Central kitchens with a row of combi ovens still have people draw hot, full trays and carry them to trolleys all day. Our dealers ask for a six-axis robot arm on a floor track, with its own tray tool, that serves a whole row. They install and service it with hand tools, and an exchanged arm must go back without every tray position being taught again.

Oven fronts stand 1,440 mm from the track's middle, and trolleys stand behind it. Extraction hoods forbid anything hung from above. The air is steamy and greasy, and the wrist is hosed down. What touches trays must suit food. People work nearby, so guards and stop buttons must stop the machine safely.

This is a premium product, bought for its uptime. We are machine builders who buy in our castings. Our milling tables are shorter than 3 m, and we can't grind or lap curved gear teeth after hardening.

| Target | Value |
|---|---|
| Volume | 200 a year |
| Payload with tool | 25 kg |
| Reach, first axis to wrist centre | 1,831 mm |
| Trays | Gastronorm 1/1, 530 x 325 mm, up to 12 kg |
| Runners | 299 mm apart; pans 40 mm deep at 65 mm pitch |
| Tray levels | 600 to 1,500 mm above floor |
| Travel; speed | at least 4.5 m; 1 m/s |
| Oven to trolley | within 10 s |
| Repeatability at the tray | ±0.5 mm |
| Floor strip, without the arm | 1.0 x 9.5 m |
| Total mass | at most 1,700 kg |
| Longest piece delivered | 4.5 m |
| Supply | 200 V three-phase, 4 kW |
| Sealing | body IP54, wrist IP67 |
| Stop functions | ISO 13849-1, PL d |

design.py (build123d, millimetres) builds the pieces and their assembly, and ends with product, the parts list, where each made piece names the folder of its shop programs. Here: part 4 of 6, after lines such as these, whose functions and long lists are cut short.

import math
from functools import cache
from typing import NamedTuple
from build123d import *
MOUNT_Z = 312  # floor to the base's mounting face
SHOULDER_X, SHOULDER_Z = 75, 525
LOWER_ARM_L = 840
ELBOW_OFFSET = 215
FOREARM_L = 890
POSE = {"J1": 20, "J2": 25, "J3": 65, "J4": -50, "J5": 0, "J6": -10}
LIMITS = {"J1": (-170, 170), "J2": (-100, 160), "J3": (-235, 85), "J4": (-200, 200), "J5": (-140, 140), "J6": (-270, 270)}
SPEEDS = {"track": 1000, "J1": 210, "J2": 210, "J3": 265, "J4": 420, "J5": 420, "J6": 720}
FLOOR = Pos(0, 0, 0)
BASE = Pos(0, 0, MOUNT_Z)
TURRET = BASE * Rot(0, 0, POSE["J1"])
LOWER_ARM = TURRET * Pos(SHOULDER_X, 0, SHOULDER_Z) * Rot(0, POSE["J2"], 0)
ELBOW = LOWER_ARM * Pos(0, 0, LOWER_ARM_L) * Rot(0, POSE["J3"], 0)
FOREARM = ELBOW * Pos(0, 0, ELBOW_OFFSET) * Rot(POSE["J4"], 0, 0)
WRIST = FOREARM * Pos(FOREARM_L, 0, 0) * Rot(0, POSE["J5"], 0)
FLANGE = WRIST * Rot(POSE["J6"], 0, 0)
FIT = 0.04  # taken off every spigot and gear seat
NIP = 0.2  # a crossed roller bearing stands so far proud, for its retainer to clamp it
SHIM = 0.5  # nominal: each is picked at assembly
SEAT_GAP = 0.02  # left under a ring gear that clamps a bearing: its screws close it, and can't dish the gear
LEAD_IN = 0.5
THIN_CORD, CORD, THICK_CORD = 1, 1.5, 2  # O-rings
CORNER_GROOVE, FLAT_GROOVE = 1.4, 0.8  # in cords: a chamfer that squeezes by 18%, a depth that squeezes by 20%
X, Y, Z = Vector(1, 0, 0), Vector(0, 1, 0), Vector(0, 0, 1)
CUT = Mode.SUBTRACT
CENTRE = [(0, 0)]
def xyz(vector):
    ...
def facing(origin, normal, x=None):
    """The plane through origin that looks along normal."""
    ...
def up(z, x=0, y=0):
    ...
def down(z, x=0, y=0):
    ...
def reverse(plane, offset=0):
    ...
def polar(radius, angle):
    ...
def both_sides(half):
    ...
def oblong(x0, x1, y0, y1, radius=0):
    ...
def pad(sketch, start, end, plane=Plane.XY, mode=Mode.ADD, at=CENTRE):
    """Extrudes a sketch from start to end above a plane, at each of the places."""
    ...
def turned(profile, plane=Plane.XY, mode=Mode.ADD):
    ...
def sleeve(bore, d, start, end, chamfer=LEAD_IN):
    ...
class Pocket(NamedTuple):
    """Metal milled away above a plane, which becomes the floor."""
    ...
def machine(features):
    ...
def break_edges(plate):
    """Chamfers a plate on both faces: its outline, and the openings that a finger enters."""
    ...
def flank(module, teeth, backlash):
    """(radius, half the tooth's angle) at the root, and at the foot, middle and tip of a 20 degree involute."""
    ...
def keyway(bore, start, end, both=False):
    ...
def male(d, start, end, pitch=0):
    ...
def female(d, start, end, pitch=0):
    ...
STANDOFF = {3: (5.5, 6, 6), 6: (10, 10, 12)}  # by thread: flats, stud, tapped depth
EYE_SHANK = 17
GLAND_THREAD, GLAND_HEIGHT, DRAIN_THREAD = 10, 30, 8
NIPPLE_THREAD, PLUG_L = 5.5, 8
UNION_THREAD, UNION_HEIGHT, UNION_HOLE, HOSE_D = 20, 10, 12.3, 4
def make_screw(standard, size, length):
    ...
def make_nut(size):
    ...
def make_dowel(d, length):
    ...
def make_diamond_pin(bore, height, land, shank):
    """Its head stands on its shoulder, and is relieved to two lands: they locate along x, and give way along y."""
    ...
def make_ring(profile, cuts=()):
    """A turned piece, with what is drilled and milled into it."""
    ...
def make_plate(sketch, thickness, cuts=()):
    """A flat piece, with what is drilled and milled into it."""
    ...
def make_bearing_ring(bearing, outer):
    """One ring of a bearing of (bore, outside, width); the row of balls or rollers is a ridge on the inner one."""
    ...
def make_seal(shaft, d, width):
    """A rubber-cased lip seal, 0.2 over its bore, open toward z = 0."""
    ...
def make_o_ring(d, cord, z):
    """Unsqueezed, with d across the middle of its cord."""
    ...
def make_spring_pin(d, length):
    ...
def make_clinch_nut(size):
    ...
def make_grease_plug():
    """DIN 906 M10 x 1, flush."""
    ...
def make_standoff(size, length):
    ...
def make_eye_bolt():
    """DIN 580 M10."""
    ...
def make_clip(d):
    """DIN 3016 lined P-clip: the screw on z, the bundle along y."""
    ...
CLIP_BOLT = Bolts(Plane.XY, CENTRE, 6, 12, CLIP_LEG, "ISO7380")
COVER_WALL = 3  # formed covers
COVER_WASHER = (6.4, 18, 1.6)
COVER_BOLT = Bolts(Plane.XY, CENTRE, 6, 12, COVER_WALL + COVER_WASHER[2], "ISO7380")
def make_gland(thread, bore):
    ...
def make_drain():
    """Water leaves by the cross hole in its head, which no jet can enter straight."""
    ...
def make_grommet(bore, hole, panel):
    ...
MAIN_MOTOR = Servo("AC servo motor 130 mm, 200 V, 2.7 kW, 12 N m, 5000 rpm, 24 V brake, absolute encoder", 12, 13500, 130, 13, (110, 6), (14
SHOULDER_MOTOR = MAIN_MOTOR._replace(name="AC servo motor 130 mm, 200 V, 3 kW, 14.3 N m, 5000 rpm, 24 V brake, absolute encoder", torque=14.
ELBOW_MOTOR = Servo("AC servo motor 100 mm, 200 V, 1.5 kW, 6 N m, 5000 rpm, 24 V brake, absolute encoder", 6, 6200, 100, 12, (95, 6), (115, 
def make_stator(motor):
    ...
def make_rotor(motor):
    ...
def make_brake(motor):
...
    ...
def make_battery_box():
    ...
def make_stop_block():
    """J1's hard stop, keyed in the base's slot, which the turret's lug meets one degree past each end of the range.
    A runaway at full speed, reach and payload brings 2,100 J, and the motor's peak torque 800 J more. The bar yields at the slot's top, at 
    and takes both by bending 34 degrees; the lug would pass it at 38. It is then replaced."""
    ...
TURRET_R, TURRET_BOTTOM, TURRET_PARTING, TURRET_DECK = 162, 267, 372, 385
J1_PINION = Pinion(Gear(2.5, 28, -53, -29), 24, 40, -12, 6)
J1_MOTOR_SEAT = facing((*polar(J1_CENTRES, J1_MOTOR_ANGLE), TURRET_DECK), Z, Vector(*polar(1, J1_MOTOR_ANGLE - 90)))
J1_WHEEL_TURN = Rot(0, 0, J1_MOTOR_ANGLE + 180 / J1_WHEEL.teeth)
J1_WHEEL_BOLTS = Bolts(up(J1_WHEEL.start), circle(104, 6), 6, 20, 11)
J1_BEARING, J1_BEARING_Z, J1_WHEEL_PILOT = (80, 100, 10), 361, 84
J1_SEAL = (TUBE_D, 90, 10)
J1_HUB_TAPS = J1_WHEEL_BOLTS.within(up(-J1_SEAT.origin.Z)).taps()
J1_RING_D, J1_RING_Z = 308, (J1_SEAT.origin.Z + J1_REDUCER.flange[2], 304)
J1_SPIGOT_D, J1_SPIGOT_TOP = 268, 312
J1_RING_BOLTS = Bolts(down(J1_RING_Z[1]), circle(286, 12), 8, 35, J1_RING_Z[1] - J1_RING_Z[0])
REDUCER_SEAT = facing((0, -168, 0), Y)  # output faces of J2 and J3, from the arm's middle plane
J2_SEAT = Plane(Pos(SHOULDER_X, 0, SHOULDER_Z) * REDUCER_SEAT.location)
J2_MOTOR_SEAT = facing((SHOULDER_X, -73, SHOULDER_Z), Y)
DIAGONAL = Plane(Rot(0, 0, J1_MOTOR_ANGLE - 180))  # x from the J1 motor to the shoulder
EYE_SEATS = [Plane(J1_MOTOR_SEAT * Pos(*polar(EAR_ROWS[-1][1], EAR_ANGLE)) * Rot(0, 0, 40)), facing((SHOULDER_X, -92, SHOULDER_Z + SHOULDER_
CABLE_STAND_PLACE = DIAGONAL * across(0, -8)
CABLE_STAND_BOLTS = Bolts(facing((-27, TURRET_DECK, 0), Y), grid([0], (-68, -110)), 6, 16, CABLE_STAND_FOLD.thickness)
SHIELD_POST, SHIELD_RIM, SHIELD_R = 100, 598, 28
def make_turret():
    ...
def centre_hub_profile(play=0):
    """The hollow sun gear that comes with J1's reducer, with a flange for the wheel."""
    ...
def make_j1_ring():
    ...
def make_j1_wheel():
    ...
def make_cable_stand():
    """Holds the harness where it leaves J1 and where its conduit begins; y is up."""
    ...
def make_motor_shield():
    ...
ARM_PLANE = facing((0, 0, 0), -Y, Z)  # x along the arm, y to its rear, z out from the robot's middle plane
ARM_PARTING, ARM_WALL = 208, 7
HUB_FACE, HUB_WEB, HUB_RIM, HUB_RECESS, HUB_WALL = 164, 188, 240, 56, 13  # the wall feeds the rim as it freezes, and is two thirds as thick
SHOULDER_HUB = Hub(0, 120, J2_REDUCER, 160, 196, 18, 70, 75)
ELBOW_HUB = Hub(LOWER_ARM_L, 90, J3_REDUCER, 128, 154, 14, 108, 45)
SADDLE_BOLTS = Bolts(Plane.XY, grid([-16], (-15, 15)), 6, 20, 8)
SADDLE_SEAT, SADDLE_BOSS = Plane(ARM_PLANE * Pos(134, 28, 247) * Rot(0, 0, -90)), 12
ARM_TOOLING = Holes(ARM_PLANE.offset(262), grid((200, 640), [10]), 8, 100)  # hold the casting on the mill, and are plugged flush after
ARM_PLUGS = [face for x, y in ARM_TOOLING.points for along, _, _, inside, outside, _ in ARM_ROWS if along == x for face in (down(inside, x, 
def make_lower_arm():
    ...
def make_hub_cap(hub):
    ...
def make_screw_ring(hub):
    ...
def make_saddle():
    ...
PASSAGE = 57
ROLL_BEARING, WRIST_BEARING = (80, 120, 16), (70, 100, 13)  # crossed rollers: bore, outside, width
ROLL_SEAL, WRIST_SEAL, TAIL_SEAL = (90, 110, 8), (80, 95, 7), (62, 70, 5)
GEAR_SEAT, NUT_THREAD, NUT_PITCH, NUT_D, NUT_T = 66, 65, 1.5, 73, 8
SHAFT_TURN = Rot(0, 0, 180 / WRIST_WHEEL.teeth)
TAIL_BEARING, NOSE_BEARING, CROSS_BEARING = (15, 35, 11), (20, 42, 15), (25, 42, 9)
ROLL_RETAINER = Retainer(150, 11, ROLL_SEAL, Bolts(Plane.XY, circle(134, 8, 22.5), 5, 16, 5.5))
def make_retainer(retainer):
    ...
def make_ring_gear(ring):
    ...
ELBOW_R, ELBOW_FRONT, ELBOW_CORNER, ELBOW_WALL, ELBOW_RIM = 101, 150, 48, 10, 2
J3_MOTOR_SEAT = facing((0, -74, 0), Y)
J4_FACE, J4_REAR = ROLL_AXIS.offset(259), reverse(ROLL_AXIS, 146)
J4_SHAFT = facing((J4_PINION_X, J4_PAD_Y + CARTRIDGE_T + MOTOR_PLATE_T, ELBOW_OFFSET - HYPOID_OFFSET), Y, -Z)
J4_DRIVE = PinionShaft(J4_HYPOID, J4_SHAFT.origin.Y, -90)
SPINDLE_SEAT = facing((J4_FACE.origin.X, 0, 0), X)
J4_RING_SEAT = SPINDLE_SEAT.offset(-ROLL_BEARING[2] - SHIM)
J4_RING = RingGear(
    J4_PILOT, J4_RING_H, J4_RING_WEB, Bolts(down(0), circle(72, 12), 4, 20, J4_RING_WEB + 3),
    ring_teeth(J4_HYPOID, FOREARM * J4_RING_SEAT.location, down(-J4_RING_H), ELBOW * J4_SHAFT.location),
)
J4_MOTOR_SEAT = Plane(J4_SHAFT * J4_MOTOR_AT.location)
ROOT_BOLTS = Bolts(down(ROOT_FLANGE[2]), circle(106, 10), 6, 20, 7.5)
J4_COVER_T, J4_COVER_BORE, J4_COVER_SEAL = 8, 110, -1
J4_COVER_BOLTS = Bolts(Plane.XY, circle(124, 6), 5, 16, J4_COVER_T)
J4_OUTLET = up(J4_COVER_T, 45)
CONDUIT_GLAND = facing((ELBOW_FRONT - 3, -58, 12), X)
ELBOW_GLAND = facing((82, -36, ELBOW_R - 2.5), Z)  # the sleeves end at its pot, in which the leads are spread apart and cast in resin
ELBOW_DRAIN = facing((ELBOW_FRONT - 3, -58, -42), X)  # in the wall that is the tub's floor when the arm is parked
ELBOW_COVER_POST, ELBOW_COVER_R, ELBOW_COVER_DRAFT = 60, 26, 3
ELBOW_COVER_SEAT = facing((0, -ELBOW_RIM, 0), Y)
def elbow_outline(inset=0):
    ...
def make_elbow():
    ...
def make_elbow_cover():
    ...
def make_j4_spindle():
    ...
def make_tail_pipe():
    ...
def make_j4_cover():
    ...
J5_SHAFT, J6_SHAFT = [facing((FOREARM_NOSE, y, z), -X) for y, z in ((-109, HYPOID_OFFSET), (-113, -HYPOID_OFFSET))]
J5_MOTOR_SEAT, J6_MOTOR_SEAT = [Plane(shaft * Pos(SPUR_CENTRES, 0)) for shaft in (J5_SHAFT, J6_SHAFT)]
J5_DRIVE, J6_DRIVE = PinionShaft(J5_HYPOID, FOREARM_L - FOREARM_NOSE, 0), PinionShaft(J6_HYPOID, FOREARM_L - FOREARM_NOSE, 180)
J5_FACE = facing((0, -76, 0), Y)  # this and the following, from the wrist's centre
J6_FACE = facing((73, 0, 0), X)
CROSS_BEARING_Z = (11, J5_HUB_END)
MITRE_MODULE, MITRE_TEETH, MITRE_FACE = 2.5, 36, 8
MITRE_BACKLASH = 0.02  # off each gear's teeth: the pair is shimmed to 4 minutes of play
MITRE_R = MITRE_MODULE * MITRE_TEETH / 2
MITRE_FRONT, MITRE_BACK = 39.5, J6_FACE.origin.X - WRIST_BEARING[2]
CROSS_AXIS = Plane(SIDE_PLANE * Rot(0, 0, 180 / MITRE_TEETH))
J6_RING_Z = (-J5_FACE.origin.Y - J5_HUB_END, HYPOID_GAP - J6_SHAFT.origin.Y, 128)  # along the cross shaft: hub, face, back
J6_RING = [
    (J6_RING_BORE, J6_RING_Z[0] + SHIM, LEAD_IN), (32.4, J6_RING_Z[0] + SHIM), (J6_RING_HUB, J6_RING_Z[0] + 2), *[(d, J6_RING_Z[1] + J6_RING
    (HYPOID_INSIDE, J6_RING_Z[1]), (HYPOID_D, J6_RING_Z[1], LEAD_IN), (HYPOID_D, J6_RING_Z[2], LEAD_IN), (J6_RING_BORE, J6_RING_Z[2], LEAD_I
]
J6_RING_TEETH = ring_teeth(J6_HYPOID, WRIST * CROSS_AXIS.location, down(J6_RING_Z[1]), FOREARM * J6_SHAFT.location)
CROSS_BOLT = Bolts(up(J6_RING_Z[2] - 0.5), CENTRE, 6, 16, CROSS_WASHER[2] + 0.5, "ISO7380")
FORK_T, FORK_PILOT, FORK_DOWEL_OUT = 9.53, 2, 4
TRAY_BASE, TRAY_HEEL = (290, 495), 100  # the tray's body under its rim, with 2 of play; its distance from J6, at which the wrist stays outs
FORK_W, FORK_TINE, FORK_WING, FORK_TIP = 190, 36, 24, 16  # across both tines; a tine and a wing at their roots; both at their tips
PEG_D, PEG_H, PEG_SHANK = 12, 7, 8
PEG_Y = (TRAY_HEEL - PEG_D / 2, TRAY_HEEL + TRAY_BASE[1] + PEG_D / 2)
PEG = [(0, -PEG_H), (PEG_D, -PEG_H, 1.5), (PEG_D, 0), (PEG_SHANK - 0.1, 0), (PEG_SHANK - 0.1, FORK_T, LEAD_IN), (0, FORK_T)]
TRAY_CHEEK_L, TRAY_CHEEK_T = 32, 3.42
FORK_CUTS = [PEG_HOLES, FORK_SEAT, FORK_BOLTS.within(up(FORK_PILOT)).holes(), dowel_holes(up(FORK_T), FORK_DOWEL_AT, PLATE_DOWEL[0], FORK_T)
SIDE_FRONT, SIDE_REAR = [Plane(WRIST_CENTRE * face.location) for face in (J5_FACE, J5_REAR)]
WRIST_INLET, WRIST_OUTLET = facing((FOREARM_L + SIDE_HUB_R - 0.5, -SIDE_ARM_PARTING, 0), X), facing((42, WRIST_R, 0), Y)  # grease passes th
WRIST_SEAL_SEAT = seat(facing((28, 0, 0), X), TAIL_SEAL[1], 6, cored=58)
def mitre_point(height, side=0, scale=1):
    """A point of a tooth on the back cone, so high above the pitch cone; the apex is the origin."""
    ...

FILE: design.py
def make_mitre_gear(hollow):
    """One of the pair that turns J6's drive round the corner: the hollow one on the flange, or the one on the cross shaft."""
    toe = 1 - MITRE_FACE / (MITRE_R * math.sqrt(2))
    rim = [mitre_point(-1.6 * MITRE_MODULE, 0, toe), mitre_point(MITRE_MODULE, 0, toe), mitre_point(MITRE_MODULE), mitre_point(-3 * MITRE_MODULE)]
    rim = [(2 * p.X, p.Z) for p in rim]
    back, shank, shoulder = rim[-1][1], CROSS_BEARING[0], -J5_FACE.origin.Y - CROSS_BEARING_Z[0] - CROSS_BEARING[2]
    teeth = MITRE_TEETH * math.sqrt(2)  # of the spur gear that the back cone unrolls to
    side = [polar(r, 180 / teeth - a) for r, a in flank(MITRE_MODULE, teeth, MITRE_BACKLASH)[1:]]
    side = [(r - MITRE_MODULE * teeth / 2, width) for r, width in side]
    side.append((side[-1][0] + 0.5, side[-1][1] + 0.3))
    sections = []
    for scale in (toe - 0.01, 1.02):
        left, right = [[mitre_point(height, way * width, scale) for height, width in side] for way in (1, -1)]
        mouth_edges = Wire.make_polygon([*left[2:], *right[:1:-1]], close=False).edges()
        sections.append(Face(Wire([Edge.make_three_point_arc(*left[:3]), *mouth_edges, Edge.make_three_point_arc(*right[2::-1]), Edge.make_line(right[0], left[0])])))
    with BuildPart() as gap:
        loft(sections, ruled=True)
    with BuildPart() as gear:
        if hollow:
            turned([(GEAR_SEAT, MITRE_FRONT), (NUT_D, MITRE_FRONT), *rim, (78, back), (78, MITRE_BACK - SHIM), (GEAR_SEAT, MITRE_BACK - SHIM, LEAD_IN)])
            keyway(GEAR_SEAT, MITRE_FRONT, MITRE_BACK, both=True)
        else:
            end = CROSS_BOLT.plane.origin.Z
            turned([(0, rim[0][1]), *rim, (30, back), (30, shoulder), (shank, shoulder), (shank, end, LEAD_IN), (0, end)])
            machine([CROSS_BOLT.taps(), *CROSS_KEYSEATS])
        with PolarLocations(0, MITRE_TEETH):
            add(gap.part, mode=CUT)
    return gear.part


# J6's ring is pressed on over two square-ended keys. Without the press, and with one key taking two thirds, their flanks bear 47 MPa at rated torque and 89 at peak.
CROSS_KEY = (8, 16)
CROSS_KEY_FLOORS = [Plane(Rot(0, 0, angle) * facing((CROSS_BEARING[0] / 2 - 4, 0, J6_RING_Z[2] - 0.5 - CROSS_KEY[1] / 2), X).location) for angle in (0, 180)]
CROSS_KEYSEATS = [Pocket(floor, (CROSS_KEY[0], sum(CROSS_KEY), CROSS_KEY[0] / 2), 5) for floor in CROSS_KEY_FLOORS]


def make_j6_ring():
    with BuildPart() as ring:
        turned(J6_RING)
        J6_RING_TEETH.cut()
        keyway(CROSS_BEARING[0], J6_RING_Z[0], J6_RING_Z[2], both=True)
    return ring.part


def make_fork(deburred=True):
    """Two tines, each with a wing that reaches to the tray's side."""
    half, inner, end, middle = FORK_W / 2, FORK_W / 2 - FORK_TINE, FORK_TIP / 2, sum(PEG_Y) / 2
    tine, tip, wing = (half + inner) / 2, PEG_Y[1] + end, TRAY_BASE[0] / 2
    waist = (half + tine + end) / 2
    side = [
        (50, -50, 45), (50, TRAY_HEEL - 60, 20), (half, TRAY_HEEL - 30, 20), (waist, middle - FORK_WING / 2, 15), (wing, middle - end), (wing, middle + end),
        (waist, middle + FORK_WING / 2, 15), (tine + end, tip, 6), (tine - end, tip, 6), (inner, TRAY_HEEL + 10, 35),
    ]
    with BuildPart() as fork:
        pad(both_sides(side), 0, FORK_T)
        Hole(PASSAGE / 2)
        if deburred:
            break_edges(fork)
        machine(FORK_CUTS)
    return fork.part


def make_tray_peg():
    return make_ring(PEG)


def make_tray_cheek():
    return make_plate(oblong(-TRAY_CHEEK_L / 2, TRAY_CHEEK_L / 2, -PEG_H, FORK_T, 4), TRAY_CHEEK_T)


# ---------------------------------------------------------------- Parts list

YELLOW, BLACK, PALE, RED = "#f4c20d paint", "#232426 paint", "#dcdde0 paint", "#b9201a plastic"
STEEL, C45, GEAR_STEEL, STAINLESS = "mild steel S235", "steel C45", "case-hardening steel 16MnCr5", "stainless steel 304"
DUCTILE_IRON, TOUGH_STEEL, WEAR_STEEL, TEMPERED_STEEL = "ductile iron", "structural steel S355", "wear steel 450 HB", "alloy steel 42CrMo4"
SHEET_STEEL, IRON, CAST_ALUMINIUM, ALUMINIUM = "steel DC01", "cast iron", "aluminium A356", "aluminium 6061-T6"  # A356 comes from the foundry in the T6 temper

# What moves as one, and its frame; a shaft turns about its z
FRAMES = {
    "bed": FLOOR,
    "carriage": FLOOR,
    "track pinion": GEARBOX_SEAT.location,
    "track rotor": TRACK_MOTOR_SEAT.location,
    "felt pinion": FELT_SEAT.offset(DECK_Z).location,
    "turret": TURRET,
    "J1 wheel": TURRET * J1_WHEEL_TURN,
    "J1 rotor": TURRET * J1_MOTOR_SEAT.location,
    "lower arm": LOWER_ARM,
    "J2 rotor": TURRET * J2_MOTOR_SEAT.location,
    "elbow": ELBOW,
    "J3 rotor": ELBOW * J3_MOTOR_SEAT.location,
    "forearm": FOREARM,
    "J4 shaft": ELBOW * J4_SHAFT.location * SHAFT_TURN,
    "J4 rotor": ELBOW * J4_MOTOR_SEAT.location,
    "wrist": WRIST,
    "J5 shaft": FOREARM * J5_SHAFT.location * SHAFT_TURN,
    "J5 rotor": FOREARM * J5_MOTOR_SEAT.location,
    "flange": FLANGE,
    "cross shaft": WRIST * CROSS_AXIS.location,
    "J6 shaft": FOREARM * J6_SHAFT.location * SHAFT_TURN,
    "J6 rotor": FOREARM * J6_MOTOR_SEAT.location,
}
PIECES, COPIES, PLACED = {}, {}, {}
BODIES = {body: [] for body in FRAMES}


def located(place):
    return place.location if isinstance(place, Plane) else place


def on(body, *places):
    return [(body, FRAMES[body] * located(place)) for place in places or [FLOOR]]


def on_base(*places):
    return on("carriage", *[BASE * located(place) for place in places or [FLOOR]])


def within(spots, *places):
    """Places in the frame of each of those spots."""
    return [(body, frame * located(place)) for body, frame in spots for place in places]


def spots_of(name):
    return [PLACED[copy][:2] for copy in COPIES[name]]


def fit(name, facts, piece, spots):
    """Enters a piece in the list, and gives a copy of it at each spot."""
    PIECES[name], COPIES[name] = facts, [f"{name}-{k + 1}" for k in range(len(spots))]
    for copy, (body, place) in zip(COPIES[name], spots):
        BODIES[body].append(copy)
        PLACED[copy] = body, place, place * piece
    return [PLACED[copy][2] for copy in COPIES[name]]


def made(name, material, finish, piece, spots, folder="", **more):
    return fit(name, {"folder": folder or name.lower().replace(" ", "_"), "material": material, "finish": finish, **more}, piece, spots)


def bought(name, what, material, finish, piece, spots, **more):
    return fit(name, {"bought": what, "material": material, "finish": finish, **more}, piece, spots)


def screws(name, bolts, spots):
    return fit(name, {"bought": f"{bolts.standard} M{bolts.size}x{bolts.length}"}, make_screw(bolts.standard, bolts.size, bolts.length), within(spots, *bolts.places(FLOOR)))


def nuts(name, size, spots):
    return fit(name, {"bought": f"ISO4032 M{size}"}, make_nut(size), spots)


def washers(name, kind, size, spots):
    bore, d, thickness = size
    return bought(name, f"{kind} {bore} x {d} x {thickness}", "steel", "zinc steel", make_ring(sleeve(bore, d, 0, thickness, 0.2)), spots)


def dowels(name, size, spots):
    return fit(name, {"bought": "ISO2338 {}x{}".format(*size)}, make_dowel(*size), spots)


def diamond_pins(name, bore, height, land, shank, spots):
    what = "shouldered diamond dowel pin, hardened and ground, head {:g} x {:g}, shank {} p6 x {}".format(bore - FIT, height, *shank)
    return bought(name, what, "steel", "steel", make_diamond_pin(bore, height, land, shank), spots)


def set_screws(name, pinion, spots):
    return fit(name, {"bought": f"ISO4026 M{pinion.screw}x{pinion.screw + 2}"}, make_set_screw(pinion.screw), within(spots, pinion.screw_place))


def standoffs(name, size, length, spots):
    _, stud, depth = STANDOFF[size]
    return bought(name, f"hexagon standoff M{size} x {length}, male and female", "steel", "zinc steel", make_standoff(size, length), spots, threads=[male(size, 0, -stud), female(size, length, length - depth)])


def bearing_rings(name, kind, bearing, spots):
    return bought(name, "{} bearing {} x {} x {}".format(kind, *bearing), "bearing steel", "steel", make_bearing_ring(bearing, "outer" in name), spots)


def seals(name, seal, spots):
    return bought(name, "radial shaft seal {} x {} x {} FKM".format(*seal), "rubber FKM", "black rubber", make_seal(*seal), spots)


def clips(name, d, spots, finish="black rubber"):
    return bought(name, f"rubber-lined P-clip DIN 3016, {d} mm", "steel", finish, make_clip(d), spots)


def glands(name, thread, bore, spots):
    return bought(name, f"cable gland M{thread} x 1.5", "PA6", "black plastic", make_gland(thread, bore), spots, threads=[male(thread, 0, -GLAND_THREAD, 1.5)])


def grommets(name, cable):
    hole, wall = cable + 2 * GROMMET_WALL, PANEL_FOLD.thickness
    return bought(name, f"rubber grommet {cable} x {hole}", "rubber EPDM", "black rubber", make_grommet(cable, hole, wall), on("carriage", across(CABINET_Y[0] + wall, *GROMMET_AT[cable])))


def gaskets(name, piece, spots):
    return bought(name, "self-adhesive EPDM foam tape", "foam", "black rubber", piece, spots)


def screw_plugs(name, finish, spots):
    return bought(name, "screw plug DIN 906 M10 x 1", "steel", finish, make_grease_plug(), spots, threads=[male(10, 0, -PLUG_L, 1)])


def units(unit, what, grams):
    case = ("PA6", "grey plastic", make_rail_unit(unit)) if unit in RAIL_UNITS else ("aluminium", "dark grey paint", make_unit(unit))
    return bought(unit.name, what, *case, on("carriage", unit.place), grams=grams)


def stators(name, motor, spots):
    return bought(name, motor.name, "steel", BLACK, make_stator(motor), spots, grams=round(0.55 * motor.grams))


def rotors(name, motor, spots):
    return bought(name, motor.name, "steel", "steel", make_rotor(motor), spots, grams=round(0.27 * motor.grams), threads=motor.shaft_tap.threads() * motor.large)


def brakes(name, motor, spots):
    return bought(name, motor.name, "steel", BLACK, make_brake(motor), spots, grams=round(0.15 * motor.grams), threads=motor.cover_taps.threads() * motor.large)


def encoders(name, motor, spots, finish=RED):
    return bought(name, motor.name, "PBT", finish, make_encoder(motor), spots, grams=round(0.03 * motor.grams))


def reducer_cases(name, reducer, spots):
    return bought(name, reducer.name, "steel", "blackened steel", make_reducer_case(reducer), spots, grams=round(0.4 * reducer.grams))


def reducer_carriers(name, reducer, spots):
    return bought(name, reducer.name, "steel", "blackened steel", make_reducer_carrier(reducer), spots, grams=round(0.6 * reducer.grams), threads=reducer.output_bolts.taps().threads())


def o_rings(name, d, cord, z, spots):
    return bought(name, f"O-ring {math.floor(0.99 * (d - cord))} x {cord} NBR", "rubber NBR", "black rubber", make_o_ring(d, cord, z), spots)


def case_rings(name, reducer, spots):
    return o_rings(name, reducer.body - O_RING_GROOVE[0], THICK_CORD, reducer.o_ring_z, spots)


def corner_rings(name, spigot, cord, mouths):
    room = (2 - math.sqrt(2)) * CORNER_GROOVE * cord
    return o_rings(name, spigot + room, cord, -room / 2, mouths)


def face_rings(name, recess, faces):
    return o_rings(name, recess - THICK_CORD, THICK_CORD, -FLAT_GROOVE * THICK_CORD / 2, faces)


def flange_rings(name, motor, seats):
    return o_rings(name, motor.gland, CORD, FLAT_GROOVE * CORD / 2, seats)


def spring_pins(name, size, spots):
    return bought(name, "spring pin ISO 8752 {} x {}".format(*size), "spring steel", "blackened steel", make_spring_pin(*size), spots)


def clinch_nuts(name, size, spots):
    return fit(name, {"bought": f"CLINCH M{size}"}, make_clinch_nut(size), spots)


def shims(name, bore, d, spots, thickness=SHIM):
    return bought(name, f"shim ring {bore:g} x {d:g}, from a set of 0.2 to 1 in steps of 0.01", "spring steel", "steel", make_ring(sleeve(bore, d, -thickness, 0, 0.05)), spots)


def ring_shims(name, ring, bearings):
    """What sets a ring gear's backlash: it lies on the bearing's inner ring, round the screws."""
    return shims(name, ring.screw_circle + ring.bolts.size + 0.2, ring.back, bearings)


def seat_shims(name, ring, bearings):
    """What fills the room between a spindle's end and its ring gear, inside the screws."""
    return shims(name, ring.bore + 0.1, ring.screw_circle - ring.bolts.size - 0.2, within(bearings, up(NIP)), NIP + SHIM - SEAT_GAP)


def centre(copy):
    return PLACED[copy][2].bounding_box(optimal=False).center()


def copies(*names):
    """Copies by a piece's name, by their own, or by (piece, body)."""
    found = []
    for name in names:
        found += [c for c in COPIES[name[0]] if PLACED[c][0] == name[1]] if isinstance(name, tuple) else COPIES.get(name, [name])
    return found


def joined(kind, name, *hosts):
    """Joins each copy to the nearest of the hosts on its body."""
    return [[c, min((h for h in copies(*hosts) if PLACED[h][0] == PLACED[c][0]), key=lambda h: (centre(h) - centre(c)).length), kind] for c in copies(name)]


def in_section(k, *names):
    return [c for c in copies(*names) if SPLICE_Y[k] < centre(c).Y < SPLICE_Y[k + 1]]


def bed_welds(*names):
    """Welds each copy to the beams of its section that it reaches."""
    return [[c, beam, "weld"] for k in range(len(SPLICE_Y) - 1) for c in in_section(k, *names) for beam in in_section(k, "Long beam", "Short beam") if centre(c).X * centre(beam).X > -1]


def frame_of(name):
    return Plane(PLACED[copies(name)[0]][1])


def put(travel, *names, way=None):
    """Steps that bring pieces in one after the other: from way, or else from their own z (from the opposite side if travel is negative)."""
    steps = {}
    for name in names:
        for copy in copies(name):
            source = (way or frame_of(copy).z_dir) * math.copysign(1, travel)
            steps.setdefault((name, *xyz(source)), []).append(copy)
    return [{"put": batch, "from": list(key[1:]), "travel": abs(travel)} for key, batch in steps.items()]


def put_unit(travel, *names):
    """One step that brings in all the parts of a bought unit."""
    return [put(travel, names[0])[0] | {"put": copies(*names)}]


def group(name, *steps):
    return [{"group": name, "steps": [step for some in steps for step in some]}]


def put_group(name, travel, way):
    return [{"put": [f"@{name}"], "from": xyz(way), "travel": travel}]


def hinge(name, parent, body, axis=Z):
    """A driven axis with its range, or a shaft that turns all round."""
    frame = Plane(FRAMES[body])
    joint = {"name": name, "type": "hinge", "on": parent, "moves": body, "at": xyz(frame.origin), "axis": xyz(frame.from_local_coords(axis) - frame.origin)}
    return joint | ({"range": [limit - POSE[name] for limit in LIMITS[name]]} if name in LIMITS else {})


def couple(follower, driver, ratio, between, unit=False):
    return {"follows": follower, "drive": driver, "ratio": ratio, "between": copies(*between)} | ({"unit": True} if unit else {})


def move_to(seconds, track, *angles):
    return {"move": {"track": track} | {axis: round(angle - POSE[axis], 2) for axis, angle in zip(POSE, angles)}, "seconds": round(seconds, 2)}


def fork_to(seconds, track, turn, reach, height, twist=0):
    """A move that ends with the fork level, and the wrist's centre at that reach from J1 and height over the floor."""
    out, rise, forearm = reach - SHOULDER_X, height - MOUNT_Z - SHOULDER_Z, math.hypot(FOREARM_L, ELBOW_OFFSET)
    span = math.hypot(out, rise)
    shoulder = math.degrees(math.atan2(out, rise) - math.acos((LOWER_ARM_L**2 + span**2 - forearm**2) / (2 * LOWER_ARM_L * span)))
    elbow = math.degrees(math.atan2(FOREARM_L, -ELBOW_OFFSET) - math.acos((LOWER_ARM_L**2 + forearm**2 - span**2) / (2 * LOWER_ARM_L * forearm)))
    return move_to(seconds, track, turn, shoulder, elbow, 0, 90 - shoulder - elbow, twist)


def fork_along(seconds, track, start, end, height, steps=7):
    """Leads the fork straight across the track, from one reach to another."""
    return [fork_to(seconds / steps, track, 0, start + (end - start) * (k + 1) / steps, height) | {"steady": True} for k in range(steps)]


def drive(joint, by, rated, peak):
    return {"joint": joint, "by": by, "rated": rated, "peak": peak, "speed": SPEEDS[joint], "brake": True}


if __name__ == "__main__":
    beam_level, sides, (short, long) = BEAM_Z + BEAM_H / 2, (-1, 1), RAIL_LENGTHS
    feet, deck, cabinet_floor = on("bed", *FEET), on("carriage", up(DECK_Z)), on("carriage", up(CABINET_FLOOR_Z))
    splices = on("bed", *[Pos(0, y) for y in SPLICE_Y])
    gearbox, connector_plate = on("carriage", GEARBOX_SEAT), on_base(CONNECTOR_FACE)
    main_motors = on("carriage", TRACK_MOTOR_SEAT) + on("turret", J1_MOTOR_SEAT, J2_MOTOR_SEAT)
    j3_motor, j4_motor, wrist_motors = on("elbow", J3_MOTOR_SEAT), on("elbow", J4_MOTOR_SEAT), on("forearm", J5_MOTOR_SEAT, J6_MOTOR_SEAT)
    cable_stand, saddle, cartridge = on("turret", CABLE_STAND_PLACE), on("lower arm", SADDLE_SEAT), on("elbow", J4_SHAFT)
    small_rotors, drive_shafts = on("J4 rotor") + on("J5 rotor") + on("J6 rotor"), on("J4 shaft") + on("J5 shaft") + on("J6 shaft")
    shaft_housings = cartridge + on("forearm", J5_SHAFT, J6_SHAFT)
    shaft_noses, nose_housings = [within(spots[:1], up(J4_DRIVE.nose)) + within(spots[1:], up(J5_DRIVE.nose)) for spots in (drive_shafts, shaft_housings)]
    j4_housing, j4_spindle = on("elbow", J4_FACE), on("forearm", SPINDLE_SEAT)
    j5_hub, flange = on("wrist", J5_FACE), on("flange", J6_FACE)
    wrist_housings = on("forearm", SIDE_FRONT) + on("wrist", J6_FACE)
    earth_points = within(cabinet_floor, *[Pos(*p) for p in EARTH_BOLTS.points]) + within(connector_plate, BASE_EARTH) + within(on("bed", across(BED_START)), BED_EARTH)
    grease_plugs = on_base(J1_OUTLET) + on("lower arm", SHOULDER_HUB.outlet, ELBOW_HUB.outlet) + within(on("elbow", J4_REAR), J4_OUTLET) + on("forearm", WRIST_INLET) + on("wrist", WRIST_OUTLET)
    stop_button, mitre_gear = "emergency stop button 22 mm, two break contacts 24 V 3 A", f"hardened and ground mitre gear, module {MITRE_MODULE}, {MITRE_TEETH} teeth"
    base_connector = "heavy-duty connector with locking levers, size 24 B, 64 contacts, 16 A"
    taper_bearing = "tapered roller bearing 32004 X, {} x {} x {}".format(*NOSE_BEARING)
    felt_pinion = f"felt lubricating pinion, module {FELT_PINION.module}, {FELT_PINION.teeth} teeth, on a drilled axle M{FELT_STUD[0]} with swivel fitting"

    assembly = Compound(children=[
        *made("Long beam", STEEL, PALE, make_beam(SECTION_L), on("bed", *[across(y + SECTION_L, side * BEAM_X, beam_level) for y in SECTION_Y for side in sides])),  # Long beam

        *made("Short beam", STEEL, PALE, make_beam(MODULE_L), on("bed", *[across(SECTION_Y[0], side * BEAM_X, beam_level) for side in sides])),  # Short beam
        *made("Rail strip", STEEL, PALE, make_strip(SECTION_L, rack=False), on("bed", *[Pos(STRIP_X, y, RAIL_Z) for y in SECTION_Y])),  # Rail strip
        *made("Short rail strip", STEEL, PALE, make_strip(MODULE_L, rack=False), on("bed", Pos(STRIP_X, BED_START, RAIL_Z))),  # Short rail strip
        *made("Rack strip", STEEL, PALE, make_strip(SECTION_L, rack=True), on("bed", *[Pos(-STRIP_X, y, RAIL_Z) for y in SECTION_Y])),  # Rack strip
        *made("Short rack strip", STEEL, PALE, make_strip(MODULE_L, rack=True), on("bed", Pos(-STRIP_X, BED_START, RAIL_Z))),  # Short rack strip
        *made("Ledge", STEEL, PALE, make_ledge(SECTION_L), on("bed", *[Pos(0, y, RAIL_Z + STRIP_STOCK) for y in SECTION_Y])),  # Ledge
        *made("Short ledge", STEEL, PALE, make_ledge(MODULE_L), on("bed", Pos(0, BED_START, RAIL_Z + STRIP_STOCK))),  # Short ledge
        *made("Rib", STEEL, PALE, make_rib(), on("bed", *[across(y + RIB_T / 2) for y in RIB_Y])),  # Rib
        *made("Splice plate", STEEL, PALE, make_splice_plate(), within(splices[:-1], across(PLATE_T)) + within(splices[1:], across(0))),  # Splice plate
        *made("End plate", STEEL, PALE, make_end_plate(), on("bed", across(BED_START), across(BED_END + PLATE_T))),  # End plate
        *spring_pins("Splice dowel", SPLICE_DOWEL, within(splices, *[across(SPLICE_DOWEL[1] / 2, *p) for p in SPLICE_DOWELS])),  # Splice dowel
        *screws("Splice bolt", SPLICE_BOLTS, splices),  # Splice bolt
        *nuts("Splice nut", SPLICE_BOLTS.size, within(splices, *[facing((x, PLATE_T, z), Y) for x, z in SPLICE_POINTS])),  # Splice nut
        *made("Foot", STEEL, PALE, make_foot(), within(feet, up(FOOT_Z)), threads=JACK_TAP.threads()),  # Foot
        *made("Gusset", STEEL, PALE, make_gusset(), within(feet, across(GUSSET_T / 2, BED_OUTSIDE, BEAM_Z))),  # Gusset
        *made("Floor pad", STEEL, PALE, make_floor_pad(), within(feet, Pos(JACK_AT[0], 0))),  # Floor pad
        *screws("Levelling screw", JACK_BOLT, feet),  # Levelling screw
        *nuts("Levelling nut", 20, within(feet, up(BEAM_Z, *JACK_AT))),  # Levelling nut
        *bought("Anchor", "wedge anchor M16", "steel", "zinc steel", make_anchor(), within(feet, Pos(*ANCHOR_AT)), threads=[male(16, ANCHOR_L, PAD_T)]),  # Anchor
        *bought("Shim pack", "stainless levelling shims 75 x 75, stacked to suit", "stainless steel", "stainless steel", make_shim_pack(), within(feet, up(PAD_T, *ANCHOR_AT))),  # Shim pack
        *washers("Anchor washer", "hardened washer ISO 7089,", ANCHOR_WASHER, within(feet, up(BEAM_Z, *ANCHOR_AT))),  # Anchor washer
        *nuts("Anchor nut", 16, within(feet, up(BEAM_Z + ANCHOR_WASHER[2], *ANCHOR_AT))),  # Anchor nut
        *bought("Short rail", f"profile guide rail, size 30, {short} long", "steel", "steel", make_rail(short), on("bed", up(RAIL_Z, RAIL_X, BED_START), up(RAIL_Z, -RAIL_X, BED_END - short))),  # Short rail
        *bought("Long rail", f"profile guide rail, size 30, {long} long", "steel", "steel", make_rail(long), on("bed", up(RAIL_Z, -RAIL_X, BED_START), up(RAIL_Z, RAIL_X, BED_END - long))),  # Long rail
        *screws("Rail screw", RAIL_BOLTS, on("bed", *[up(RAIL_Z, side * RAIL_X, y) for side in sides for y in MODULE_Y])),  # Rail screw
        *bought("Rack", "hardened gear rack, module 2, 24 x 24", "steel", "blackened steel", make_rack(), on("bed", up(RAIL_Z))),  # Rack
        *screws("Rack screw", RACK_BOLTS, on("bed", *[up(RAIL_Z, 0, y) for y in MODULE_Y])),  # Rack screw
        *made("Long track cover", ALUMINIUM, PALE, make_top_cover(SECTION_L, LONG_RIBS), on("bed", *[up(TOP_COVER_Z, 0, y) for y in SECTION_Y])),  # Long track cover
        *made("Short track cover", ALUMINIUM, PALE, make_top_cover(MODULE_L, SHORT_RIBS), on("bed", up(TOP_COVER_Z, 0, BED_START))),  # Short track cover
        *screws("Track cover screw", top_cover_bolts(RIB_Y), on("bed", up(TOP_COVER_Z))),  # Track cover screw
        *bought("Buffer", f"cellular polyurethane crane buffer {BUFFER_D} x {BUFFER_L}, 450 J, M12", "rubber", "#d9d4c3 plastic", make_buffer(), on("bed", *[facing((x, y, z), way) for y, way in ((BED_START, Y), (BED_END, -Y)) for x, z in BUFFER_POINTS]), threads=[male(BUFFER_STUD[0], 0, -BUFFER_STUD[1])]),  # Buffer
        *made("Outrigger", STEEL, PALE, make_outrigger(), on("bed", *[down(TROUGH_Z, -BED_OUTSIDE, y) for y in OUTRIGGER_Y])),  # Outrigger
        *made("Trough", STAINLESS, "stainless steel", make_trough(), on("bed", *[across(y, CHAIN_X, TROUGH_Z) for y in TROUGH_Y])),  # Trough
        *screws("Trough screw", TROUGH_BOLTS, on("bed")),  # Trough screw
        *bought("Lying energy chain", "energy chain 70 x 45, R 100, with fixed end", "PA6", "black plastic", make_chain_run(False), on("bed")),  # Lying energy chain
        *screws("Chain anchor screw", CHAIN_ANCHOR_BOLTS, on("bed")),  # Chain anchor screw
        *bought("Travelling energy chain", "energy chain 70 x 45, R 100, with moving end", "PA6", "black plastic", make_chain_run(True), on("carriage")),  # Travelling energy chain
        *standoffs("Chain post", 6, CHAIN_POST, within(cabinet_floor, *[Pos(*p) for p in CHAIN_BOLTS.points])),  # Chain post
        *screws("Chain screw", CHAIN_BOLTS, on("carriage")),  # Chain screw

        *bought("Guide block", "flanged ball guide block, size 30", "steel", "steel", make_guide_block(), on("carriage", *[up(RAIL_Z, *p) for p in CARRIAGE_BLOCKS + TRAILER_BLOCKS]), threads=BLOCK_TAPS.threads()),  # Guide block
        *made("Carriage plate", STEEL, PALE, make_carriage_plate(), deck),  # Carriage plate
        *made("Trailer plate", STEEL, PALE, make_trailer_plate(), deck),  # Trailer plate
        *screws("Block screw", block_bolts(CARRIAGE_BLOCKS + TRAILER_BLOCKS), deck),  # Block screw
        *made("Striker", STEEL, PALE, make_striker(), within(deck, *NEAR_STRIKERS, *FAR_STRIKERS)),  # Striker
        *screws("Striker screw", STRIKER_BOLTS, spots_of("Striker")),  # Striker screw
        *made("Adapter plate", STEEL, BLACK, make_adapter_plate(), deck),  # Adapter plate
        *screws("Adapter screw", ADAPTER_BOLTS, deck),  # Adapter screw
        *made("Gearbox slide", STEEL, "blackened steel", make_gearbox_slide(), within(deck, SLIDE_SEAT)),  # Gearbox slide
        *screws("Slide screw", SLIDE_BOLTS, spots_of("Gearbox slide")),  # Slide screw
        *bought("Gearbox case", GEARBOX, "steel", BLACK, make_gearbox_case(), gearbox, grams=4800, threads=GEARBOX_TAPS.threads()),  # Gearbox case
        *bought("Gearbox output", GEARBOX, "steel", "steel", make_gearbox_output(), on("track pinion"), grams=2200),  # Gearbox output
        *bought("Gearbox input", GEARBOX, "steel", "steel", make_gearbox_input(), on("track rotor", up(-GEARBOX_L)), grams=700),  # Gearbox input
        *screws("Gearbox screw", GEARBOX_BOLTS, gearbox),  # Gearbox screw
        *made("Track pinion", GEAR_STEEL, "steel", make_pinion(TRACK_PINION), on("track pinion")),  # Track pinion
        *set_screws("Track pinion screw", TRACK_PINION, on("track pinion")),  # Track pinion screw
        *stators("Main stator", MAIN_MOTOR, main_motors[:2]),  # Main stator
        *rotors("Main rotor", MAIN_MOTOR, on("track rotor") + on("J1 rotor")),  # Main rotor
        *brakes("Main brake", MAIN_MOTOR, main_motors[:2]),  # Main brake
        *encoders("Main encoder", MAIN_MOTOR, main_motors[:2], "black plastic"),  # Main encoder
        *screws("Main motor screw", MAIN_MOTOR.bolts, main_motors),  # Main motor screw
        *bought("Rack oiler", "automatic lubricator 125 ml, M10 x 1", "PA6", "grey plastic", make_oiler(), within(deck, Pos(*OILER_AT)), grams=250, threads=[male(10, 0, -OILER_THREAD, 1)]),  # Rack oiler
        *bought("Oil elbow", f"push-in swivel elbow for {HOSE_D} mm hose, M10 x 1", "brass", "nickel", make_oil_elbow(), within(deck, OIL_ELBOW_SEAT), threads=[male(10, 0, OIL_ELBOW_THREAD, 1)]),  # Oil elbow
        *bought("Felt pinion axle", felt_pinion, "steel", "zinc steel", make_felt_axle(), within(deck, FELT_SEAT), threads=[male(FELT_STUD[0], 0, FELT_STUD[1])]),  # Felt pinion axle
        *bought("Felt pinion", felt_pinion, "felt", "#d9d4c3 plastic", make_felt_pinion(), on("felt pinion")),  # Felt pinion
        *clips("Oil clip", HOSE_D, within(deck, *OIL_CLIPS)),  # Oil clip
        *screws("Oil clip screw", CLIP_BOLT, spots_of("Oil clip")),  # Oil clip screw
        *made("Cabinet floor", STEEL, PALE, make_cabinet_floor(), deck),  # Cabinet floor
        *made("Near panel", SHEET_STEEL, PALE, make_panel(False), on("carriage", NEAR_PANEL)),  # Near panel
        *made("Far panel", SHEET_STEEL, PALE, make_panel(True), on("carriage", FAR_PANEL)),  # Far panel
        *screws("Cabinet screw", CABINET_BOLTS._replace(points=CABINET_BOLTS.points + TRAILER_BOLTS.points), deck),  # Cabinet screw
        *made("Cabinet hood", SHEET_STEEL, PALE, make_hood(), on("carriage", across(0))),  # Cabinet hood
        *screws("Hood screw", HOOD_BOLTS[0]._replace(plane=Plane.XY), on("carriage", *[bolts.plane for bolts in HOOD_BOLTS])),  # Hood screw
        *washers("Hood lock washer", "serrated lock washer DIN 6798,", EARTH_WASHER, within(spots_of("Hood screw"), up(-EARTH_WASHER[2]))),  # Hood lock washer
        *clinch_nuts("Hood nut", 5, within(spots_of("Hood screw"), down(-HOOD_BOLTS[0].grip - PANEL_FOLD.thickness))),  # Hood nut
        *gaskets("Panel seal", make_panel_seal(), within(on("carriage", NEAR_PANEL, FAR_PANEL), up(PANEL_TOP))),  # Panel seal
        *gaskets("Floor seal", make_floor_seal(), on("carriage", *[bolts.plane * Pos(0, DECK_Z, -PANEL_FOLD.thickness) for bolts in HOOD_BOLTS])),  # Floor seal
        *glands("Supply gland", SUPPLY_GLAND, SUPPLY_CABLE_D, on("carriage", *SUPPLY_GLAND_SEATS[:2])),  # Supply gland
        *glands("Network gland", SUPPLY_GLAND, NETWORK_CABLE_D, on("carriage", SUPPLY_GLAND_SEATS[2])),  # Network gland
        *bought("Gland nut", f"lock nut for a cable gland, M{SUPPLY_GLAND} x 1.5", "PA6", "black plastic", make_gland_nut(), within(on("carriage", *SUPPLY_GLAND_SEATS), down(-PANEL_FOLD.thickness)), threads=[female(SUPPLY_GLAND, 0, GLAND_NUT_T, 1.5)]),  # Gland nut
        *grommets("Power grommet", POWER_CABLE_D),  # Power grommet
        *grommets("Signal grommet", SIGNAL_CABLE_D),  # Signal grommet
        *bought("Fan", "filter fan 204 x 204, 24 V 8 W, 105 m3/h, IP55", "ABS", "light grey plastic", make_fan(), on("carriage", FAN_SEAT), grams=900),  # Fan
        *screws("Fan screw", FAN_BOLTS, spots_of("Fan")),  # Fan screw
        *bought("Air outlet", "outlet filter 204 x 204, IP54", "ABS", "light grey plastic", make_outlet(), on("carriage", *OUTLET_SEATS), grams=400),  # Air outlet
        *screws("Outlet screw", FAN_BOLTS, spots_of("Air outlet")),  # Outlet screw
        *clinch_nuts("Outlet nut", 5, within(spots_of("Air outlet"), *[down(-HOOD_FOLD.thickness, *p) for p in FAN_BOLTS.points])),  # Outlet nut
        *gaskets("Service gasket", make_service_gasket(), on("carriage", SERVICE_SEAT)),  # Service gasket
        *made("Service cover", SHEET_STEEL, PALE, make_service_cover(), on("carriage", SERVICE_SEAT.offset(FOAM_SEAM))),  # Service cover
        *screws("Service screw", SERVICE_BOLTS, spots_of("Service gasket")),  # Service screw
        *washers("Service lock washer", "serrated lock washer DIN 6798,", EARTH_WASHER, within(spots_of("Service screw"), up(-EARTH_WASHER[2]))),  # Service lock washer
        *clinch_nuts("Panel nut", 5, within(on("carriage", *[face * Pos(*p) for face, bolts in ((FAN_SEAT, FAN_BOLTS), (SERVICE_SEAT, SERVICE_BOLTS)) for p in bolts.points]), down(-PANEL_FOLD.thickness))),  # Panel nut
        *units(ARM_AMPLIFIER, "six-axis servo amplifier 200 V, 3 kVA, 80 A peak, with fused brake outputs", 11000),  # Arm amplifier
        *units(TRACK_AMPLIFIER, "servo amplifier 200 V, 2.7 kW, 80 A peak, with fused brake output and encoder battery", 3000),  # Track amplifier
        *units(PROCESSOR, "robot controller 24 V, 40 W", 2000),  # Processor
        *units(POWER_SUPPLY, "power supply 200 V to 24 V, 10 A, fused", 1000),  # Power supply
        *units(RESISTOR, "braking resistor 16 ohm, 400 W, with thermal cut-out", 1200),  # Braking resistor
        *units(CONTACTORS, "two safety contactors in series, 25 A, 24 V coils with suppressors, mirror contacts", 1000),  # Contactors
        *units(BREAKER, "three-pole circuit breaker 16 A", 400),  # Breaker
        *units(SAFETY_CONTROLLER, "safety controller 24 V, 5 W, category 4, PL e, with test pulses, monitored reset, contactor feedback and 6 A guided contacts", 450),  # Safety controller
        *screws("Unit screw", PROCESSOR.bolts._replace(points=[(unit.at[0] + x, unit.at[1] + y) for unit in UNITS for x, y in unit.bolts.points]), cabinet_floor),  # Unit screw
        *bought("DIN rail", "top-hat rail EN 60715, 35 x 7.5", "steel", "zinc steel", make_din_rail(), on("carriage", *[unit.place for unit in RAIL_UNITS])),  # DIN rail
        *screws("DIN rail screw", DIN_RAIL_BOLTS, spots_of("DIN rail")),  # DIN rail screw
        *washers("Earth lock washer", "serrated lock washer DIN 6798,", EARTH_WASHER, earth_points),  # Earth lock washer
        *screws("Earth screw", EARTH_BOLTS._replace(points=CENTRE), earth_points),  # Earth screw
        *bought("Duct", f"slotted wiring duct {DUCT_SIZE} x {DUCT_SIZE}", "PVC", "grey plastic", make_duct(), on("carriage", DUCT_SEAT)),  # Duct
        *screws("Duct screw", DUCT_BOLTS, spots_of("Duct")),  # Duct screw
        *standoffs("Tie post", 6, TIE_POST_L, within(cabinet_floor, *[Pos(*p) for p in TIE_POSTS])),  # Tie post
        *bought("Stop button", stop_button, "PA6", RED, make_stop_button(), on("carriage", STOP_BUTTON_SEAT), threads=[male(22, 0, -13, 1)]),  # Stop button
        *bought("Stop contacts", "contact block with ring nut for a 22 mm button", "PA6", "black plastic", make_contacts(20, 38, STOP_CONTACTS_L), on("carriage", STOP_BUTTON_SEAT), threads=[female(22, -PANEL_FOLD.thickness, -15, 1)]),  # Stop contacts
        *bought("Switch handle", "padlockable handle for a main switch, 22 mm", "PA6", RED, make_switch_handle(), on("carriage", MAIN_SWITCH_SEAT), threads=[male(22, 0, -13, 1)]),  # Switch handle
        *bought("Main switch", "three-pole main switch 690 V 25 A, with ring nut", "PA6", "black plastic", make_contacts(*MAIN_SWITCH_SIZE), on("carriage", MAIN_SWITCH_SEAT), threads=[female(22, -PANEL_FOLD.thickness, -15, 1)]),  # Main switch
        *made("Stop board", "FR4", "green", make_board(STOP_BOARD_SIZE, STOP_BOARD_BOLTS), on("carriage", STOP_BOARD_SEAT.offset(BOARD_POST))),  # Stop board
        *standoffs("Stop board post", 3, BOARD_POST, on("carriage", *[STOP_BOARD_SEAT * Pos(*p) for p in STOP_BOARD_BOLTS.points])),  # Stop board post
        *screws("Stop board screw", STOP_BOARD_BOLTS, on("carriage", STOP_BOARD_SEAT)),  # Stop board screw

        *made("Base", IRON, BLACK, make_base(), on_base()),  # Base
        *dowels("Base dowel", BASE_DOWEL, on_base(up(-BASE_DOWEL[1] / 2, *BASE_DOWELS[0]))),  # Base dowel
        *diamond_pins("Base diamond pin", BASE_DOWEL[0], BASE_DOWEL[1] / 2 + 1, DIAMOND_LAND, DIAMOND_SHANK, on_base(up(0, *BASE_DOWELS[1]))),  # Base diamond pin
        *screws("Base screw", BASE_BOLTS, on_base()),  # Base screw
        *fit("Deck plug", {"bought": "ISO4026 M8x10"}, make_set_screw(8), on_base(*[BASE_TOOLING.plane * Pos(*p) for p in BASE_TOOLING.points])),  # Deck plug
        *bought("Rating plate", "self-adhesive rating plate, blank", "aluminium", "aluminium", make_rating_plate(*RATING_PLATE), on_base()),  # Rating plate
        *bought("Serial plate", "self-adhesive number plate, blank", "aluminium", "aluminium", make_rating_plate(*SERIAL_PLATE), on_base()),  # Serial plate
        *made("Cable tube", C45, "steel", make_cable_tube(), on_base()),  # Cable tube
        *corner_rings("Cable tube O-ring", TUBE_D, CORD, on_base(down(BASE_DECK[0]))),  # Cable tube O-ring
        *screws("Cable tube screw", TUBE_BOLTS, on_base()),  # Cable tube screw
        *standoffs("Base post", 6, BASE_POST_L, on_base(BASE_POST)),  # Base post
        *made("Base stop", TOUGH_STEEL, BLACK, make_stop_block(), on_base(BASE_STOP), "stop_block"),  # Base stop
        *screws("Stop screw", STOP_BOLTS, spots_of("Base stop")),  # Stop screw
        *made("Connector box", CAST_ALUMINIUM, BLACK, make_connector_box(), on_base(BASE_REAR)),  # Connector box
        *screws("Connector box screw", BOX_BOLTS, on_base(BASE_REAR)),  # Connector box screw
        *made("Connector plate", STEEL, BLACK, make_connector_plate(), connector_plate),  # Connector plate
        *screws("Connector plate screw", CONNECTOR_PLATE_BOLTS, connector_plate),  # Connector plate screw
        *bought("Base socket", base_connector, "aluminium", "grey paint", make_base_socket(), within(connector_plate, SOCKET_SEAT), grams=320),  # Base socket
        *screws("Base socket screw", SOCKET_BOLTS, spots_of("Base socket")),  # Base socket screw
        *bought("Base plug", base_connector, "aluminium", "grey paint", make_base_plug(), spots_of("Base socket"), grams=480),  # Base plug
        *bought("Battery box", "battery box with four C cells, 6 V, with leads", "ABS", "black plastic", make_battery_box(), within(connector_plate, BATTERY_SEAT), grams=350),  # Battery box
        *screws("Battery box screw", BATTERY_BOLTS, spots_of("Battery box")),  # Battery box screw
        *made("Backup board", "FR4", "green", make_board(BACKUP_BOARD_SIZE, BACKUP_BOARD_BOLTS), within(connector_plate, BACKUP_BOARD_SEAT.offset(BOARD_POST))),  # Backup board
        *standoffs("Backup board post", 3, BOARD_POST, within(connector_plate, *[BACKUP_BOARD_SEAT * Pos(*p) for p in BACKUP_BOARD_BOLTS.points])),  # Backup board post
        *screws("Backup board screw", BACKUP_BOARD_BOLTS, within(connector_plate, BACKUP_BOARD_SEAT)),  # Backup board screw

        *made("Turret", DUCTILE_IRON, YELLOW, make_turret(), on("turret")),  # Turret
        *reducer_cases("J1 reducer case", J1_REDUCER, on("turret", J1_SEAT)),  # J1 reducer case
        *reducer_carriers("J1 reducer carrier", J1_REDUCER, on_base(J1_SEAT)),  # J1 reducer carrier
        *bought("J1 sun gear", J1_REDUCER.name, "steel", "steel", make_ring(centre_hub_profile(), [J1_HUB_TAPS]), on("J1 wheel", J1_SEAT), threads=J1_HUB_TAPS.threads()),  # J1 sun gear
        *case_rings("J1 O-ring", J1_REDUCER, on("turret", J1_SEAT)),  # J1 O-ring
        *face_rings("J1 output O-ring", J1_RECESS, on_base(J1_SEAT)),  # J1 output O-ring
        *corner_rings("Turret O-ring", J1_SPIGOT_D, THICK_CORD, on("turret", down(J1_RING_Z[1]))),  # Turret O-ring
        *corner_rings("Main motor O-ring", MAIN_MOTOR.spigot[0], CORD, main_motors[1:]),  # Main motor O-ring
        *screws("J1 case screw", J1_REDUCER.case_bolts, on("turret", J1_SEAT)),  # J1 case screw
        *screws("J1 output screw", J1_REDUCER.output_bolts, on_base(J1_SEAT)),  # J1 output screw
        *made("J1 ring", C45, "blackened steel", make_j1_ring(), on("turret")),  # J1 ring
        *screws("J1 ring screw", J1_RING_BOLTS, on("turret")),  # J1 ring screw
        *made("J1 wheel", TEMPERED_STEEL, "steel", make_j1_wheel(), on("J1 wheel")),  # J1 wheel
        *screws("J1 wheel screw", J1_WHEEL_BOLTS, on("J1 wheel")),  # J1 wheel screw
        *bearing_rings("J1 bearing outer", "deep groove ball", J1_BEARING, on("turret", up(J1_BEARING_Z))),  # J1 bearing outer
        *bearing_rings("J1 bearing inner", "deep groove ball", J1_BEARING, on("J1 wheel", up(J1_BEARING_Z))),  # J1 bearing inner
        *seals("J1 seal", J1_SEAL, on("turret", up(TURRET_DECK - J1_SEAL[2]))),  # J1 seal
        *made("J1 pinion", TEMPERED_STEEL, "steel", make_pinion(J1_PINION), on("J1 rotor")),  # J1 pinion
        *set_screws("J1 pinion screw", J1_PINION, on("J1 rotor")),  # J1 pinion screw
        *bought("Eye bolt", "lifting eye bolt DIN 580 M10", "steel", "zinc steel", make_eye_bolt(), on("turret", *EYE_SEATS), threads=[male(10, 0, -EYE_SHANK)]),  # Eye bolt
        *made("Cable stand", STEEL, BLACK, make_cable_stand(), cable_stand),  # Cable stand
        *screws("Cable stand screw", CABLE_STAND_BOLTS, cable_stand),  # Cable stand screw
        *standoffs("Shield post", 6, SHIELD_POST, within(main_motors[1:2], *[up(MAIN_MOTOR.ends[1], *p) for p in MAIN_MOTOR.cover_taps.points])),  # Shield post
        *made("Motor shield", "ABS", YELLOW, make_motor_shield(), on("turret", DIAGONAL)),  # Motor shield

        *washers("Shield washer", "large washer ISO 7093,", COVER_WASHER, within(spots_of("Shield post"), up(SHIELD_POST + COVER_WALL))),  # Shield washer
        *screws("Shield screw", COVER_BOLT, within(spots_of("Shield post"), up(SHIELD_POST))),  # Shield screw
        *reducer_cases("J2 reducer case", J2_REDUCER, on("turret", J2_SEAT)),  # J2 reducer case
        *reducer_carriers("J2 reducer carrier", J2_REDUCER, on("lower arm", REDUCER_SEAT)),  # J2 reducer carrier
        *stators("J2 stator", SHOULDER_MOTOR, main_motors[2:]),  # J2 stator
        *rotors("J2 rotor", SHOULDER_MOTOR, on("J2 rotor")),  # J2 rotor
        *brakes("J2 brake", SHOULDER_MOTOR, main_motors[2:]),  # J2 brake
        *encoders("J2 encoder", SHOULDER_MOTOR, main_motors[2:], "black plastic"),  # J2 encoder
        *bought("J2 sun gear", J2_REDUCER.name, "steel", "steel", make_input_gear(MAIN_MOTOR), on("J2 rotor")),  # J2 sun gear
        *case_rings("J2 O-ring", J2_REDUCER, on("turret", J2_SEAT)),  # J2 O-ring
        *screws("J2 case screw", J2_REDUCER.case_bolts, on("turret", J2_SEAT)),  # J2 case screw
        *screws("J2 output screw", J2_REDUCER.output_bolts, spots_of("J2 reducer carrier")),  # J2 output screw

        *made("Lower arm", CAST_ALUMINIUM, YELLOW, make_lower_arm(), on("lower arm")),  # Lower arm
        *face_rings("Hub O-ring", HUB_RECESS, on("lower arm", SHOULDER_HUB.floor, ELBOW_HUB.floor)),  # Hub O-ring
        *made("J2 screw ring", WEAR_STEEL, "blackened steel", make_screw_ring(SHOULDER_HUB), on("lower arm", SHOULDER_HUB.plane.offset(HUB_WEB))),  # J2 screw ring
        *made("J3 screw ring", WEAR_STEEL, "blackened steel", make_screw_ring(ELBOW_HUB), on("lower arm", ELBOW_HUB.plane.offset(HUB_WEB))),  # J3 screw ring
        *bought("Arm plug", "rubber blanking plug for an 8 mm hole", "rubber EPDM", YELLOW, make_dowel(ARM_TOOLING.d + 0.3, ARM_WALL), within(within(on("lower arm", ARM_PLANE), *ARM_PLUGS), up(-ARM_WALL))),  # Arm plug
        *made("Shoulder cap", ALUMINIUM, YELLOW, make_hub_cap(SHOULDER_HUB), on("lower arm", SHOULDER_HUB.plane.offset(HUB_RIM))),  # Shoulder cap
        *screws("Shoulder cap screw", SHOULDER_HUB.cap_bolts, spots_of("Shoulder cap")),  # Shoulder cap screw
        *made("Elbow cap", ALUMINIUM, YELLOW, make_hub_cap(ELBOW_HUB), on("lower arm", ELBOW_HUB.plane.offset(HUB_RIM))),  # Elbow cap
        *screws("Elbow cap screw", ELBOW_HUB.cap_bolts, spots_of("Elbow cap")),  # Elbow cap screw
        *made("Saddle", ALUMINIUM, BLACK, make_saddle(), saddle),  # Saddle
        *screws("Saddle screw", SADDLE_BOLTS, saddle),  # Saddle screw

        *made("Elbow", CAST_ALUMINIUM, YELLOW, make_elbow(), on("elbow")),  # Elbow
        *reducer_cases("J3 reducer case", J3_REDUCER, on("elbow", REDUCER_SEAT)),  # J3 reducer case
        *reducer_carriers("J3 reducer carrier", J3_REDUCER, within(on("lower arm", up(LOWER_ARM_L)), REDUCER_SEAT)),  # J3 reducer carrier
        *bought("J3 sun gear", J3_REDUCER.name, "steel", "steel", make_input_gear(ELBOW_MOTOR), on("J3 rotor")),  # J3 sun gear
        *screws("Sun gear screw", INPUT_BOLT, on("J2 rotor") + on("J3 rotor")),  # Sun gear screw
        *case_rings("J3 O-ring", J3_REDUCER, on("elbow", REDUCER_SEAT)),  # J3 O-ring
        *screws("J3 case screw", J3_REDUCER.case_bolts, on("elbow", REDUCER_SEAT)),  # J3 case screw
        *screws("J3 output screw", J3_REDUCER.output_bolts, spots_of("J3 reducer carrier")),  # J3 output screw
        *stators("J3 stator", ELBOW_MOTOR, j3_motor),  # J3 stator
        *rotors("J3 rotor", ELBOW_MOTOR, on("J3 rotor")),  # J3 rotor
        *brakes("J3 brake", ELBOW_MOTOR, j3_motor),  # J3 brake
        *encoders("J3 encoder", ELBOW_MOTOR, j3_motor),  # J3 encoder
        *screws("J3 motor screw", ELBOW_MOTOR.bolts, j3_motor),  # J3 motor screw
        *corner_rings("J3 motor O-ring", ELBOW_MOTOR.spigot[0], CORD, j3_motor),  # J3 motor O-ring
        *standoffs("Elbow cover post", 6, ELBOW_COVER_POST, within(j3_motor, *[up(ELBOW_MOTOR.ends[1], *p) for p in ELBOW_MOTOR.cover_taps.points])),  # Elbow cover post
        *gaskets("Elbow gasket", make_plate(elbow_outline(3) - elbow_outline(ELBOW_WALL), FOAM_T), on("elbow", ELBOW_COVER_SEAT)),  # Elbow gasket
        *made("Elbow cover", "ABS", YELLOW, make_elbow_cover(), on("elbow", ELBOW_COVER_SEAT)),  # Elbow cover
        *washers("Elbow cover washer", "large washer ISO 7093,", COVER_WASHER, within(spots_of("Elbow cover post"), up(ELBOW_COVER_POST + COVER_WALL))),  # Elbow cover washer
        *screws("Elbow cover screw", COVER_BOLT, within(spots_of("Elbow cover post"), up(ELBOW_COVER_POST))),  # Elbow cover screw
        *glands("Conduit gland", 32, CONDUIT_D, on("elbow", CONDUIT_GLAND)),  # Conduit gland
        *bought("Elbow gland", "resin-filled barrier gland M25 x 1.5 for 30 leads, IP68", "brass", "nickel", make_gland(25, ELBOW_BUNDLE), on("elbow", ELBOW_GLAND), threads=[male(25, 0, -GLAND_THREAD, 1.5)]),  # Elbow gland
        *bought("Elbow drain", "breather drain M12 x 1.5 with sintered filter, IP66", "brass", "nickel", make_drain(), on("elbow", ELBOW_DRAIN), threads=[male(12, 0, -DRAIN_THREAD, 1.5)]),  # Elbow drain
        *bearing_rings("J4 bearing outer", "crossed roller", ROLL_BEARING, within(j4_housing, up(-ROLL_BEARING[2]))),  # J4 bearing outer
        *bearing_rings("J4 bearing inner", "crossed roller", ROLL_BEARING, within(j4_spindle, up(-ROLL_BEARING[2]))),  # J4 bearing inner
        *made("J4 retainer", C45, "blackened steel", make_retainer(ROLL_RETAINER), j4_housing),  # J4 retainer
        *screws("J4 retainer screw", ROLL_RETAINER.bolts, j4_housing),  # J4 retainer screw
        *corner_rings("J4 retainer O-ring", ROLL_BEARING[1], CORD, j4_housing),  # J4 retainer O-ring
        *seals("J4 seal", ROLL_SEAL, within(j4_housing, up(ROLL_RETAINER.thickness - ROLL_SEAL[2]))),  # J4 seal
        *made("J4 spindle", C45, "black chrome", make_j4_spindle(), j4_spindle),  # J4 spindle
        *screws("Forearm screw", ROOT_BOLTS, j4_spindle),  # Forearm screw
        *ring_shims("J4 ring shim", J4_RING, spots_of("J4 bearing inner")),  # J4 ring shim
        *seat_shims("J4 seat shim", J4_RING, spots_of("J4 bearing inner")),  # J4 seat shim
        *made("J4 hypoid ring", GEAR_STEEL, "steel", make_ring_gear(J4_RING), on("forearm", J4_RING_SEAT)),  # J4 hypoid ring
        *made("Tail pipe", C45, "black chrome", make_tail_pipe(), spots_of("J4 hypoid ring")),  # Tail pipe
        *screws("J4 ring screw", J4_RING.bolts, spots_of("J4 hypoid ring")),  # J4 ring screw
        *made("J4 cover", ALUMINIUM, YELLOW, make_j4_cover(), on("elbow", J4_REAR)),  # J4 cover
        *screws("J4 cover screw", J4_COVER_BOLTS, spots_of("J4 cover")),  # J4 cover screw
        *corner_rings("J4 cover O-ring", J4_COVER_BORE, CORD, spots_of("J4 cover")),  # J4 cover O-ring
        *seals("Tail seal", TAIL_SEAL, on("elbow", J4_REAR.offset(J4_COVER_SEAL)) + on("wrist", reverse(WRIST_SEAL_SEAT.plane, TAIL_SEAL[2]))),  # Tail seal
